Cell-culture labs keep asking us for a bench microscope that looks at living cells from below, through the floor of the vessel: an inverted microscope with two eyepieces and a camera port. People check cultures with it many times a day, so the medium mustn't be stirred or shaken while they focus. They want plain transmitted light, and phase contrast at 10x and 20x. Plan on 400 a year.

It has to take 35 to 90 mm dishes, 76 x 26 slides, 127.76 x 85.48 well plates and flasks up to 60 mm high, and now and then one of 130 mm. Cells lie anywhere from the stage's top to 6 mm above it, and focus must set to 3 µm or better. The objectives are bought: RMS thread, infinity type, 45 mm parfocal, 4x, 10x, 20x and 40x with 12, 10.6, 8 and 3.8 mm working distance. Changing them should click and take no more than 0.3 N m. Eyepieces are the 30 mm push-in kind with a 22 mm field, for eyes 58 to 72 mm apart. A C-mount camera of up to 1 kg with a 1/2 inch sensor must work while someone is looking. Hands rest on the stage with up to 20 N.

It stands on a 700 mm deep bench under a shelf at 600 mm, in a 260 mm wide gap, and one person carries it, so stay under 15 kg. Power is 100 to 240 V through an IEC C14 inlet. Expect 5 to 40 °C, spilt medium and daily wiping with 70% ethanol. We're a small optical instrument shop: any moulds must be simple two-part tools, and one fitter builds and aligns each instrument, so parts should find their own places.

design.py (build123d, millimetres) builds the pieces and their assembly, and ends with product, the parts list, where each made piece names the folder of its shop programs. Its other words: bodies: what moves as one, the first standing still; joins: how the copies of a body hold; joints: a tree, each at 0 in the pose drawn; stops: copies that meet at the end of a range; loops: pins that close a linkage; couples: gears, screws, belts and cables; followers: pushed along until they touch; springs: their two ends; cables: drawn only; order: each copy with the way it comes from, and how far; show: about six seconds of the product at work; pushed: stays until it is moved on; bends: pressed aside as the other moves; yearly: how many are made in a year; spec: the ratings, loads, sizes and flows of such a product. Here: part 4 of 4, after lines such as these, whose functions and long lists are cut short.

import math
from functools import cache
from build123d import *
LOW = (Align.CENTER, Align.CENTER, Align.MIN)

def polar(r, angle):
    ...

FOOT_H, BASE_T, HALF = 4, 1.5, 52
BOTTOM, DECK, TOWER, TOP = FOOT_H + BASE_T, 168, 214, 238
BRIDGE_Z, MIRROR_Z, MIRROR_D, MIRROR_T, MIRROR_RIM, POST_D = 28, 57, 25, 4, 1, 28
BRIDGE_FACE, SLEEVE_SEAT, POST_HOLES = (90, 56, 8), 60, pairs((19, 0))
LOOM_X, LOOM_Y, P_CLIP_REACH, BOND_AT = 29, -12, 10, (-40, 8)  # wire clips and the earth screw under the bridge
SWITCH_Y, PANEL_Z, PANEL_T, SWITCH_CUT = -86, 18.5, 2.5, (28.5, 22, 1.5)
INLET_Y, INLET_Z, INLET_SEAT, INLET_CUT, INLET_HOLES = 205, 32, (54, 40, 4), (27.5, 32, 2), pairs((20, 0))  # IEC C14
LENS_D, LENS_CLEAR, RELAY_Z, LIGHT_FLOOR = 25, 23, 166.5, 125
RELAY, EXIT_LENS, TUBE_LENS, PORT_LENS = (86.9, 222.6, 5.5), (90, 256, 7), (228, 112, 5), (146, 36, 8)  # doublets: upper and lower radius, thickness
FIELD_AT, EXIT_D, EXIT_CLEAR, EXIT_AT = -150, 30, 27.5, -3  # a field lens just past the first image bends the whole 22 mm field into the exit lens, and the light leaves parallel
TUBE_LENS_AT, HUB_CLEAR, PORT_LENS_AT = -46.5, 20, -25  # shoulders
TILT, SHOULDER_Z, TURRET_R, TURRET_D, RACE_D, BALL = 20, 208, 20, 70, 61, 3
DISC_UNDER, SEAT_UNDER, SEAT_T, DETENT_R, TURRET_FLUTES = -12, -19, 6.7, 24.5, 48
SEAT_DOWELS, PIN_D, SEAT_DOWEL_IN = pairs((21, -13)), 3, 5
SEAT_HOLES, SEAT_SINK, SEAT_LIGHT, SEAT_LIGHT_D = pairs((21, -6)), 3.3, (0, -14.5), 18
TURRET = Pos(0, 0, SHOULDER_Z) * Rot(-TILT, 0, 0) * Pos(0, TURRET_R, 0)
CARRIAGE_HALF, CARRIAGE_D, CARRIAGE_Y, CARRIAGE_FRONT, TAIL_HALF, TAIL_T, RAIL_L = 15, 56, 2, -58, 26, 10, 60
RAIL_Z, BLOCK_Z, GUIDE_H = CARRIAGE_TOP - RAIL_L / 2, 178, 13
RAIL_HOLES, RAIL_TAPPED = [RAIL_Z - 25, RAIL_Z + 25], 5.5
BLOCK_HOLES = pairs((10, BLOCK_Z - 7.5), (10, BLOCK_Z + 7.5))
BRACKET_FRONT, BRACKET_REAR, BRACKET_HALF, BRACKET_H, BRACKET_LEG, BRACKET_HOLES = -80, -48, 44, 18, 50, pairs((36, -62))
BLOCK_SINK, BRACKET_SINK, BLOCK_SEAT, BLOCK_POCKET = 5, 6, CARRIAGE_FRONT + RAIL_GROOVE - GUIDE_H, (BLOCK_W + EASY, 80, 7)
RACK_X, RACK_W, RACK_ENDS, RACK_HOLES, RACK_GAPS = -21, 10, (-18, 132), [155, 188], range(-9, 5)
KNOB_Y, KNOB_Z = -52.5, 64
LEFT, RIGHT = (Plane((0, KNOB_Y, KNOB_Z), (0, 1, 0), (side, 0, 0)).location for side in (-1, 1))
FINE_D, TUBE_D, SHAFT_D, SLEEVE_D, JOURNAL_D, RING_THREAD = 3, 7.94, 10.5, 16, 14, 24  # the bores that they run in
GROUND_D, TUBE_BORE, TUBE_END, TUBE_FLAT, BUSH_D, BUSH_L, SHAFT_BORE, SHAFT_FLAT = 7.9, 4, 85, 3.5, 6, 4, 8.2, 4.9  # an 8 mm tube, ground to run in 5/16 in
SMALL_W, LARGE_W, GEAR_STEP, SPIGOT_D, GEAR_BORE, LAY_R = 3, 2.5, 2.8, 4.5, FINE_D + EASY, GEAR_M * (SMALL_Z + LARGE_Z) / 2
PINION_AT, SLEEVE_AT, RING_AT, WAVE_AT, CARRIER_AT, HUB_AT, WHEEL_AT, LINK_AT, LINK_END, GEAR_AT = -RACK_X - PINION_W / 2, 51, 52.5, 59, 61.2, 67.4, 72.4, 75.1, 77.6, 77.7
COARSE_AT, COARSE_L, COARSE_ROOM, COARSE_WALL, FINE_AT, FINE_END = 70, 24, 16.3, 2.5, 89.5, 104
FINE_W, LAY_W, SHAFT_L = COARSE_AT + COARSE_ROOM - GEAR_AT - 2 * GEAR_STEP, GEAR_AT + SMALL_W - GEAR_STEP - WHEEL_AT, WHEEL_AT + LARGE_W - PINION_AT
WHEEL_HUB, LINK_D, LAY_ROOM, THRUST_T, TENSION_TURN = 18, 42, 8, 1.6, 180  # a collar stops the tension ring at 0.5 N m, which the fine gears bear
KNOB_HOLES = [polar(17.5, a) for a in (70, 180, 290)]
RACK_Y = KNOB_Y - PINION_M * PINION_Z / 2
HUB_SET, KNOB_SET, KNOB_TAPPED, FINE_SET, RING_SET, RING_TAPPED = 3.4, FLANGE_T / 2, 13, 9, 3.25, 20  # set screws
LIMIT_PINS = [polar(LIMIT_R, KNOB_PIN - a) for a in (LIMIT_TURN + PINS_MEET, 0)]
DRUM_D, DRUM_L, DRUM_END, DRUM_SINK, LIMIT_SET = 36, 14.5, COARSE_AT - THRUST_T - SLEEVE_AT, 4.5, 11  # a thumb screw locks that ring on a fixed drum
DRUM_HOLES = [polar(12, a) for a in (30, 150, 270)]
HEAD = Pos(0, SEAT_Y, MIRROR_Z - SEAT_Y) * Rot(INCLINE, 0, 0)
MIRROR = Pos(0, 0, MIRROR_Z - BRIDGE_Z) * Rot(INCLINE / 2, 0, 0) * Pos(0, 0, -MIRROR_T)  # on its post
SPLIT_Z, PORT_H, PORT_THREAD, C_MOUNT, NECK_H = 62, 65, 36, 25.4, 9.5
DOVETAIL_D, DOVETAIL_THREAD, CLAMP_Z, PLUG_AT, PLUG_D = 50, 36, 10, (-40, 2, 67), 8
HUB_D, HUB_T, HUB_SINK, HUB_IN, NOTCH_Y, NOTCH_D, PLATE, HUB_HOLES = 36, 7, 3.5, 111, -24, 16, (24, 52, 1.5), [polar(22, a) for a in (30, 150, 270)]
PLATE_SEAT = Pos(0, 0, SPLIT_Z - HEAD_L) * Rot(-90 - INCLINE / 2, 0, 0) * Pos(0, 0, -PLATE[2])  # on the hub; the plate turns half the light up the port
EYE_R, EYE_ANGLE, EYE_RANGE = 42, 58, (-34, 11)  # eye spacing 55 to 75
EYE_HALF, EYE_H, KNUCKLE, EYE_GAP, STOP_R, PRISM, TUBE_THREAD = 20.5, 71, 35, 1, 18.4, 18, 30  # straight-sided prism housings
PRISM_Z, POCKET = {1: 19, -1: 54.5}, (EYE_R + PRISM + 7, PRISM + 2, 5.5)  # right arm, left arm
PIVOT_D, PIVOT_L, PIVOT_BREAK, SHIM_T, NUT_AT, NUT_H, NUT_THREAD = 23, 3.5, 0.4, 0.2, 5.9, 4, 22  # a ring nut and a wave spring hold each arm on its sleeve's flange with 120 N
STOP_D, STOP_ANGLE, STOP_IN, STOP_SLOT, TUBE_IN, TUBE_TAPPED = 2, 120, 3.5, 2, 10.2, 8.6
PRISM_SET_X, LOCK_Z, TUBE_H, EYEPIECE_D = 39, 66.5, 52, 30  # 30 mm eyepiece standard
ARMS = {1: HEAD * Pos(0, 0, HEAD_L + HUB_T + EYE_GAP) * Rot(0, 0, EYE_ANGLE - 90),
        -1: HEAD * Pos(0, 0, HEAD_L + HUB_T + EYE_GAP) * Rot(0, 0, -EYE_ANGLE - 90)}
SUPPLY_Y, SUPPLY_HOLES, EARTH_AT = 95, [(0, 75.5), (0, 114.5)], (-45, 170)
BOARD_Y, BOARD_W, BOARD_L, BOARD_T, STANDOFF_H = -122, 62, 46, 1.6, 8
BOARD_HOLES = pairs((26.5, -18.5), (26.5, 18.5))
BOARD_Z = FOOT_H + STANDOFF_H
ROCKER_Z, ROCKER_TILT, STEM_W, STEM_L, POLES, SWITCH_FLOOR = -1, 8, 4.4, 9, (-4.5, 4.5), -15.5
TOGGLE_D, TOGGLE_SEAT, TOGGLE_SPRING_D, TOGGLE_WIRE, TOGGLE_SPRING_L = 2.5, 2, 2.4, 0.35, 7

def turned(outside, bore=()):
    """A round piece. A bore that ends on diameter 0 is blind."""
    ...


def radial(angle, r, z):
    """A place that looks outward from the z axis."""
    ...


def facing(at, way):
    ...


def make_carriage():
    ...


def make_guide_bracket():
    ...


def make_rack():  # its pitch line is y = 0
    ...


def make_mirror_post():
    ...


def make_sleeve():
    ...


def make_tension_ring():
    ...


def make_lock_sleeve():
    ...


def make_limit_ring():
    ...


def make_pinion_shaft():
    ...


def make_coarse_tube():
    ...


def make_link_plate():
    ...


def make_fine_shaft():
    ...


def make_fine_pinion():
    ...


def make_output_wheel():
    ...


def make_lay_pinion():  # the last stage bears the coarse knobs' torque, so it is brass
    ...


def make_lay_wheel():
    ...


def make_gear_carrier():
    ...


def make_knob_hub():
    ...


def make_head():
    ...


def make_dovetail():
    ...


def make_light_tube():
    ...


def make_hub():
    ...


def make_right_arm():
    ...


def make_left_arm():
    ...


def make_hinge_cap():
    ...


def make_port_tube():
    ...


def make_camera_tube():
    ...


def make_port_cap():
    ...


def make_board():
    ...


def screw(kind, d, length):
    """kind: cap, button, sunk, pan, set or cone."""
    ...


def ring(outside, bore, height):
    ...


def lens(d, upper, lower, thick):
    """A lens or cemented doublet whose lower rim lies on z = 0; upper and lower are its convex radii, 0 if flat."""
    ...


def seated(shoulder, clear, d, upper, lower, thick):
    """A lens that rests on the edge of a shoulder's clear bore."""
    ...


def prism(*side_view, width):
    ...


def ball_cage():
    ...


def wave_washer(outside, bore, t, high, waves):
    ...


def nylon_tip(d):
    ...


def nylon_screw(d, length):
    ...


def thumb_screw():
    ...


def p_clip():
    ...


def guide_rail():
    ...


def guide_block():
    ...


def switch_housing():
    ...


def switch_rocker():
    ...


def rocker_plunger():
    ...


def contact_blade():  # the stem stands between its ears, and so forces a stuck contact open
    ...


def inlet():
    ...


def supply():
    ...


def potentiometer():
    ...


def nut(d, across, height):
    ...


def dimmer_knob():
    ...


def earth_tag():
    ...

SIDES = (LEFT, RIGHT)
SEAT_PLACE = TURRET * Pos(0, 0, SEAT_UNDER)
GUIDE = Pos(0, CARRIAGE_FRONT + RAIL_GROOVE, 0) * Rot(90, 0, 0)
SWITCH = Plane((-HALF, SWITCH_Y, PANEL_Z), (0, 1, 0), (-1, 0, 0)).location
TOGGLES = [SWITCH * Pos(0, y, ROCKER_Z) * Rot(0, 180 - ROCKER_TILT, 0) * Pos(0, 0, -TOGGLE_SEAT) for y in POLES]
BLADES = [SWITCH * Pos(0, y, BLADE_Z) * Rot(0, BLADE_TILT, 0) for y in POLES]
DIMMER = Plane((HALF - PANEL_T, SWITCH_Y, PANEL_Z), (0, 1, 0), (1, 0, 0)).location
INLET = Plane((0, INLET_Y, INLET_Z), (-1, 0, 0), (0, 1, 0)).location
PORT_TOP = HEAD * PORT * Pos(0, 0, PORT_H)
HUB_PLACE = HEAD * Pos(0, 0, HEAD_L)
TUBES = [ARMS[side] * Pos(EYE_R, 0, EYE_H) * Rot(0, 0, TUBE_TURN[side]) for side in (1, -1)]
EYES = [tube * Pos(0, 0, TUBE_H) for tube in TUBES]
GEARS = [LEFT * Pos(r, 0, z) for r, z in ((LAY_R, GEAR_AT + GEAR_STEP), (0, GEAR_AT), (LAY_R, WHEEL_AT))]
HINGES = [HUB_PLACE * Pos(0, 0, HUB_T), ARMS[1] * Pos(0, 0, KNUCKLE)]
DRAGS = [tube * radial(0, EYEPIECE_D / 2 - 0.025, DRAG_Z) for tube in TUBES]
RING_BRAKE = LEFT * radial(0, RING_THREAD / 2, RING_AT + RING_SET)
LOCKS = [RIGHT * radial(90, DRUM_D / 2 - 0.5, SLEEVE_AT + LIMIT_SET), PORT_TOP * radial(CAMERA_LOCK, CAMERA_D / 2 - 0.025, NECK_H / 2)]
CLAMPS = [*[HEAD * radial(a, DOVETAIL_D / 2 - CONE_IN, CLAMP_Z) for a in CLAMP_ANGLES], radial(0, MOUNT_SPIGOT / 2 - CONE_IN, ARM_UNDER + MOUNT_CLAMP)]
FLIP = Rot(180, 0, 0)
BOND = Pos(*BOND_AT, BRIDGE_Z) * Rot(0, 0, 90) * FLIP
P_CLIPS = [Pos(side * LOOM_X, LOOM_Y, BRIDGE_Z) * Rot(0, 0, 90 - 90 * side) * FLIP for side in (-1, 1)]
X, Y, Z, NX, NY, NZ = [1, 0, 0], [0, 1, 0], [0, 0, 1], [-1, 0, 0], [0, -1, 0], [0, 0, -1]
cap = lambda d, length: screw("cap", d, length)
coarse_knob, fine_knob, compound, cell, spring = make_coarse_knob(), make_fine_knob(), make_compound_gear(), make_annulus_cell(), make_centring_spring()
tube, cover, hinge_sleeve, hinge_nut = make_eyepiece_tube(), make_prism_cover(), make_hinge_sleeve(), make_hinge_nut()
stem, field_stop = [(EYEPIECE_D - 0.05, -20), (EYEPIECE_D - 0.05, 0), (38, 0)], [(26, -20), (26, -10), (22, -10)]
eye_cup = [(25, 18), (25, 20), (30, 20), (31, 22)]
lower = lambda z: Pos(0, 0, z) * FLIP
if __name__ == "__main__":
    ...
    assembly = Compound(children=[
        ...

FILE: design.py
        *[SEAT_PLACE * Pos(x, y, -SEAT_DOWEL_IN) * ring(PIN_D, 0, 10) for x, y in SEAT_DOWELS],  # Seat dowel
        *[SEAT_PLACE * Pos(x, y, SEAT_T - SEAT_SINK) * cap(3, 10) for x, y in SEAT_HOLES],  # Seat screw
        TURRET * Pos(0, 0, DISC_UNDER - BALL / 2) * ball_cage(),  # Ball cage-1
        SEAT_PLACE * Pos(0, 0, SEAT_T) * (turned([(5, -9.5), (5, 0), (5.98, 0), (5.98, 12), (10, 12), (10, 16.5)]) - Pos(0, 0, 14) * nut(0.1, 3, 3)),  # Turret stud-1
        TURRET * Pos(0, 0, -1) * wave_washer(12, 6.4, 0.3, 1.05, 2),  # Turret spring-1
        make_carriage(),  # Carriage-1
        GUIDE * Pos(0, RAIL_Z) * guide_rail(),  # Guide rail-1
        GUIDE * Pos(0, BLOCK_Z) * guide_block(),  # Guide block-1
        *[GUIDE * Pos(0, z, 3.5) * cap(3, 8) for z in RAIL_HOLES],  # Rail screw
        make_guide_bracket(),  # Guide bracket-1
        *[facing((x, BRACKET_FRONT + BLOCK_SINK, z), NY) * cap(3, 8) for x, z in BLOCK_HOLES],  # Block screw
        *[Pos(x, y, TOWER + BRACKET_H - BRACKET_SINK) * cap(4, 20) for x, y in BRACKET_HOLES],  # Bracket screw
        Pos(RACK_X, RACK_Y, KNOB_Z) * make_rack(),  # Rack-1
        *[facing((RACK_X, CARRIAGE_FRONT - RACK_W, z), NY) * cap(3, 16) for z in RACK_HOLES],  # Rack screw
        seated(RELAY_Z, LENS_CLEAR, LENS_D, *RELAY),  # Relay lens-1
        HEAD * make_light_tube(),  # Light tube-1
        HEAD * FLIP * seated(-FIELD_AT, 24, LENS_D, *RELAY),  # Relay lens-2
        HEAD * seated(EXIT_AT, EXIT_CLEAR, EXIT_D, *EXIT_LENS),  # Exit lens-1
        Pos(0, 0, BRIDGE_Z) * make_mirror_post(),  # Mirror post-1
        Pos(0, 0, BRIDGE_Z) * MIRROR * ring(MIRROR_D, 0, MIRROR_T),  # Mirror-1
        *[Pos(x, y) * lower(BRIDGE_Z - 5) * cap(3, 12) for x, y in POST_HOLES],  # Post screw
        LEFT * Pos(0, 0, SLEEVE_AT) * make_sleeve(),  # Sleeve-1
        RIGHT * Pos(0, 0, SLEEVE_AT) * make_lock_sleeve(),  # Lock sleeve-1
        *[RIGHT * Pos(x, y, SLEEVE_AT + DRUM_END - DRUM_SINK) * cap(3, 20) for x, y in DRUM_HOLES],  # Sleeve screw
        LEFT * Pos(0, 0, RING_AT) * make_tension_ring(),  # Tension ring-1
        RIGHT * Pos(0, 0, SLEEVE_AT) * make_limit_ring(),  # Limit ring-1
        *[RIGHT * Pos(*place, COARSE_AT - z) * ring(PIN_D, 0, 8) for place, z in zip(LIMIT_PINS, (8.7, 3.8))],  # Limit pin
        *[place * Pos(0, 0, 16) * thumb_screw() for place in LOCKS],  # Thumb screw
        RING_BRAKE * nylon_screw(3, 8),  # Ring screw-1
        RING_BRAKE * nylon_tip(3),  # Ring tip-1
        LEFT * Pos(0, 0, WAVE_AT) * wave_washer(35, 25.3, 0.4, 1.5, 3),  # Tension spring-1
        LEFT * Pos(0, 0, CARRIER_AT - 1) * ring(36, 25, 1),  # Friction washer-1
        LEFT * Pos(0, 0, CARRIER_AT) * make_gear_carrier(),  # Gear carrier-1
        LEFT * Pos(0, 0, LINK_AT) * make_link_plate(),  # Link plate-1
        LEFT * make_coarse_tube(),  # Coarse tube-1
        *[LEFT * Pos(0, 0, z) * ring(BUSH_D, FINE_D, BUSH_L) for z in (LINK_END - BUSH_L, -TUBE_END)],  # Bush
        RIGHT * Pos(0, 0, COARSE_AT - THRUST_T) * ring(16, 8.4, THRUST_T),  # Thrust washer-1
        LEFT * Pos(LAY_R, 0) * lower(COARSE_AT + COARSE_ROOM - 0.3) * ring(PIN_D, 0, 20),  # Lay pin-1
        LEFT * Pos(0, 0, PINION_AT) * make_pinion_shaft(),  # Pinion shaft-1
        LEFT * Pos(0, 0, HUB_AT) * make_output_wheel(),  # Output wheel-1
        LEFT * radial(270, SHAFT_FLAT + 4, HUB_AT + HUB_SET) * screw("set", 3, 4),  # Wheel set screw-1
        RIGHT * Pos(0, 0, COARSE_AT) * make_knob_hub(),  # Knob hub-1
        RIGHT * radial(0, TUBE_FLAT + 8, COARSE_AT + KNOB_SET) * screw("set", 4, 8),  # Hub set screw-1
        *[place * compound for place in GEARS[:2]],  # Compound gear
        GEARS[2] * lower(LAY_W + LARGE_W) * make_lay_pinion(),  # Lay pinion-1
        GEARS[2] * Pos(0, 0, LAY_W) * make_lay_wheel(),  # Lay wheel-1
        LEFT * make_fine_shaft(),  # Fine shaft-1
        LEFT * Pos(0, 0, GEAR_AT + 2 * GEAR_STEP) * make_fine_pinion(),  # Fine pinion-1
        *[side * Pos(0, 0, COARSE_AT) * coarse_knob for side in SIDES],  # Coarse knob
        *[side * Pos(x, y, LINK_END + COARSE_WALL) * cap(3, 10) for side in SIDES for x, y in KNOB_HOLES],  # Knob screw
        LEFT * Pos(0, 0, FINE_AT - 0.9) * wave_washer(9, 3.2, 0.1, 0.9, 2),  # Fine spring-1
        *[place * Pos(0, 0, FINE_AT) * fine_knob for place in (LEFT, RIGHT * Rot(0, 0, 180))],  # Fine knob
        *[Pos(side * (FINE_AT + FINE_SET), KNOB_Y) * lower(KNOB_Z - FINE_D / 2 - 10) * screw("set", 3, 10) for side in (-1, 1)],  # Fine set screw
        HEAD * make_dovetail(),  # Dovetail-1
        HEAD * make_head(),  # Head-1

        *[place * Pos(0, 0, 16) * screw("cone", 5, 16) for place in CLAMPS],  # Clamp screw
        HEAD * facing(PLUG_AT, NX) * turned([(7, -5), (PLUG_D + 0.4, -4), (PLUG_D + 0.4, 0), (12, 0), (12, 1.6), (10, 2.2)]),  # Head plug-1
        HUB_PLACE * make_hub(),  # Hub-1
        *[HUB_PLACE * Pos(x, y, HUB_T - HUB_SINK) * cap(3, 12) for x, y in HUB_HOLES],  # Hub screw
        HUB_PLACE * seated(TUBE_LENS_AT, HUB_CLEAR, LENS_D, *TUBE_LENS),  # Tube lens-1
        HUB_PLACE * PLATE_SEAT * Box(*PLATE, align=LOW),  # Camera splitter-1
        PORT_TOP * make_port_tube(),  # Port tube-1
        PORT_TOP * seated(PORT_LENS_AT, LENS_CLEAR, LENS_D, *PORT_LENS),  # Port lens-1
        PORT_TOP * make_camera_tube(),  # Camera tube-1
        PORT_TOP * Pos(0, 0, NECK_H) * make_port_cap(),  # Port cap-1
        ARMS[1] * make_right_arm(),  # Right arm-1
        ARMS[-1] * make_left_arm(),  # Left arm-1
        ARMS[1] * Pos(0, 0, PRISM_Z[1]) * prism((-9, -9), (EYE_R - 9, -9), (EYE_R + 9, 9), (-9, 9), width=PRISM),  # Splitter prism-1
        ARMS[1] * Pos(EYE_R, 0, PRISM_Z[1] + PRISM / 2) * ring(PRISM - 0.1, 0, PRISM),  # Compensator-1
        ARMS[-1] * Pos(0, 0, PRISM_Z[-1]) * prism((-9, -9), (EYE_R - 9, -9), (EYE_R + 9, 9), (9, 9), width=PRISM),  # Rhomb prism-1
        *[ARMS[s] * Pos(0, 0, PRISM_Z[s]) * Rot(90 - 90 * s, 0, 0) * cover for s in (1, -1)],  # Prism cover
        *[ARMS[s] * facing((PRISM_SET_X, -s * (PRISM / 2 + 10), PRISM_Z[s]), (0, -s, 0)) * screw("set", 3, 10) for s in (1, -1)],  # Prism screw
        *[ARMS[s] * facing((EYE_R, -s * (TUBE_THREAD / 2 + 4), LOCK_Z), (0, -s, 0)) * screw("set", 3, 4) for s in (1, -1)],  # Tube lock screw
        *[place * nylon_screw(3, 4) for place in DRAGS],  # Drag screw
        *[place * nylon_tip(3) for place in DRAGS],  # Drag tip
        *[place * hinge_sleeve for place in HINGES],  # Hinge sleeve
        *[place * Pos(0, 0, EYE_GAP + PIVOT_L) * ring(28, PIVOT_D + 0.1, SHIM_T) for place in HINGES],  # Hinge shim
        *[place * Pos(0, 0, EYE_GAP + PIVOT_L + SHIM_T) * wave_washer(27.6, PIVOT_D + 0.2, 0.5, 1.5, 4) for place in HINGES],  # Hinge spring
        *[place * Pos(0, 0, NUT_AT) * hinge_nut for place in HINGES],  # Hinge nut
        ARMS[-1] * Pos(0, 0, EYE_H) * make_hinge_cap(),  # Hinge cap-1
        ARMS[1] * Pos(*polar(STOP_R, STOP_ANGLE), KNUCKLE - STOP_IN) * ring(STOP_D, 0, 6),  # Stop pin-1
        *[place * tube for place in TUBES],  # Eyepiece tube
        EYES[0] * turned([*stem, (38, 21), (36, 22)], [*field_stop, (22, 18), *eye_cup]),  # Plain eyepiece-1
        EYES[0] * Pos(0, 0, 18) * lens(25, 45, 0, 3.6),  # Plain eye lens-1
        EYES[1] * turned([*stem, (38, 5), (35, 5), (35, 14.5)], [*field_stop, (22, 14.5)]),  # Eyepiece barrel-1
        EYES[1] * turned([(38, 8), (38, 21), (36, 22)], [(35, 8), (35, 17.5), (22, 17.5), (22, 18), *eye_cup]),  # Eyepiece ring-1
        EYES[1] * Pos(0, 0, 18) * lens(25, 45, 0, 3.6),  # Eye lens-1
        SWITCH * switch_housing(),  # Switch-1
        SWITCH * Pos(0, 0, ROCKER_Z) * switch_rocker(),  # Rocker-1
        *[place * ring(TOGGLE_SPRING_D, TOGGLE_SPRING_D - 2 * TOGGLE_WIRE, TOGGLE_SPRING_L) for place in TOGGLES],  # Rocker spring
        *[place * rocker_plunger() for place in TOGGLES],  # Rocker plunger
        *[place * contact_blade() for place in BLADES],  # Contact blade
        INLET * inlet(),  # Inlet-1
        *[INLET * Pos(x, y, 3) * screw("sunk", 3, 10) for x, y in INLET_HOLES],  # Inlet screw
        DIMMER * potentiometer(),  # Potentiometer-1
        DIMMER * ring(6, 0, 20),  # Potentiometer shaft-1
        DIMMER * Pos(0, 0, PANEL_T) * nut(7, 10, 2),  # Panel nut-1
        DIMMER * Pos(0, 0, 6) * dimmer_knob(),  # Dimmer knob-1
        DIMMER * facing((0, 9, 15), Y) * screw("set", 3, 6),  # Dimmer set screw-1
        Pos(0, SUPPLY_Y, BOTTOM) * supply(),  # Supply-1
        *[Pos(x, y) * lower(FOOT_H) * ring(6.2, 3.1, 0.8) for x, y in SUPPLY_HOLES],  # Supply washer
        *[Pos(x, y) * lower(FOOT_H - 0.8) * screw("button", 3, 4) for x, y in SUPPLY_HOLES],  # Supply screw
        Pos(0, BOARD_Y, BOARD_Z) * make_board(),  # Board-1
        *[Pos(x, y + BOARD_Y, FOOT_H) * ring(4.2, 3, STANDOFF_H) for x, y in BOARD_HOLES],  # Standoff
        *[Pos(x, y + BOARD_Y, BOARD_Z + BOARD_T) * screw("button", 3, 6) for x, y in BOARD_HOLES],  # Board screw
        Pos(*EARTH_AT, FOOT_H) * ring(4, 0, 12),  # Earth stud-1
        *[place * earth_tag() for place in (Pos(*EARTH_AT, BOTTOM), BOND)],  # Earth tag
        *[place * Pos(0, 0, 0.8) * ring(7.6, 4.1, 0.9) for place in (Pos(*EARTH_AT, BOTTOM), BOND)],  # Earth washer
        Pos(*EARTH_AT, BOTTOM + 1.7) * nut(4, 7, 3.2),  # Earth nut-1
        BOND * Pos(0, 0, 1.7) * screw("button", 4, 8),  # Earth screw-1
        *[place * p_clip() for place in P_CLIPS],  # Wire clip
        *[place * Pos(P_CLIP_REACH, 0, 2.4) * screw("button", 4, 8) for place in P_CLIPS],  # Clip screw
    ])
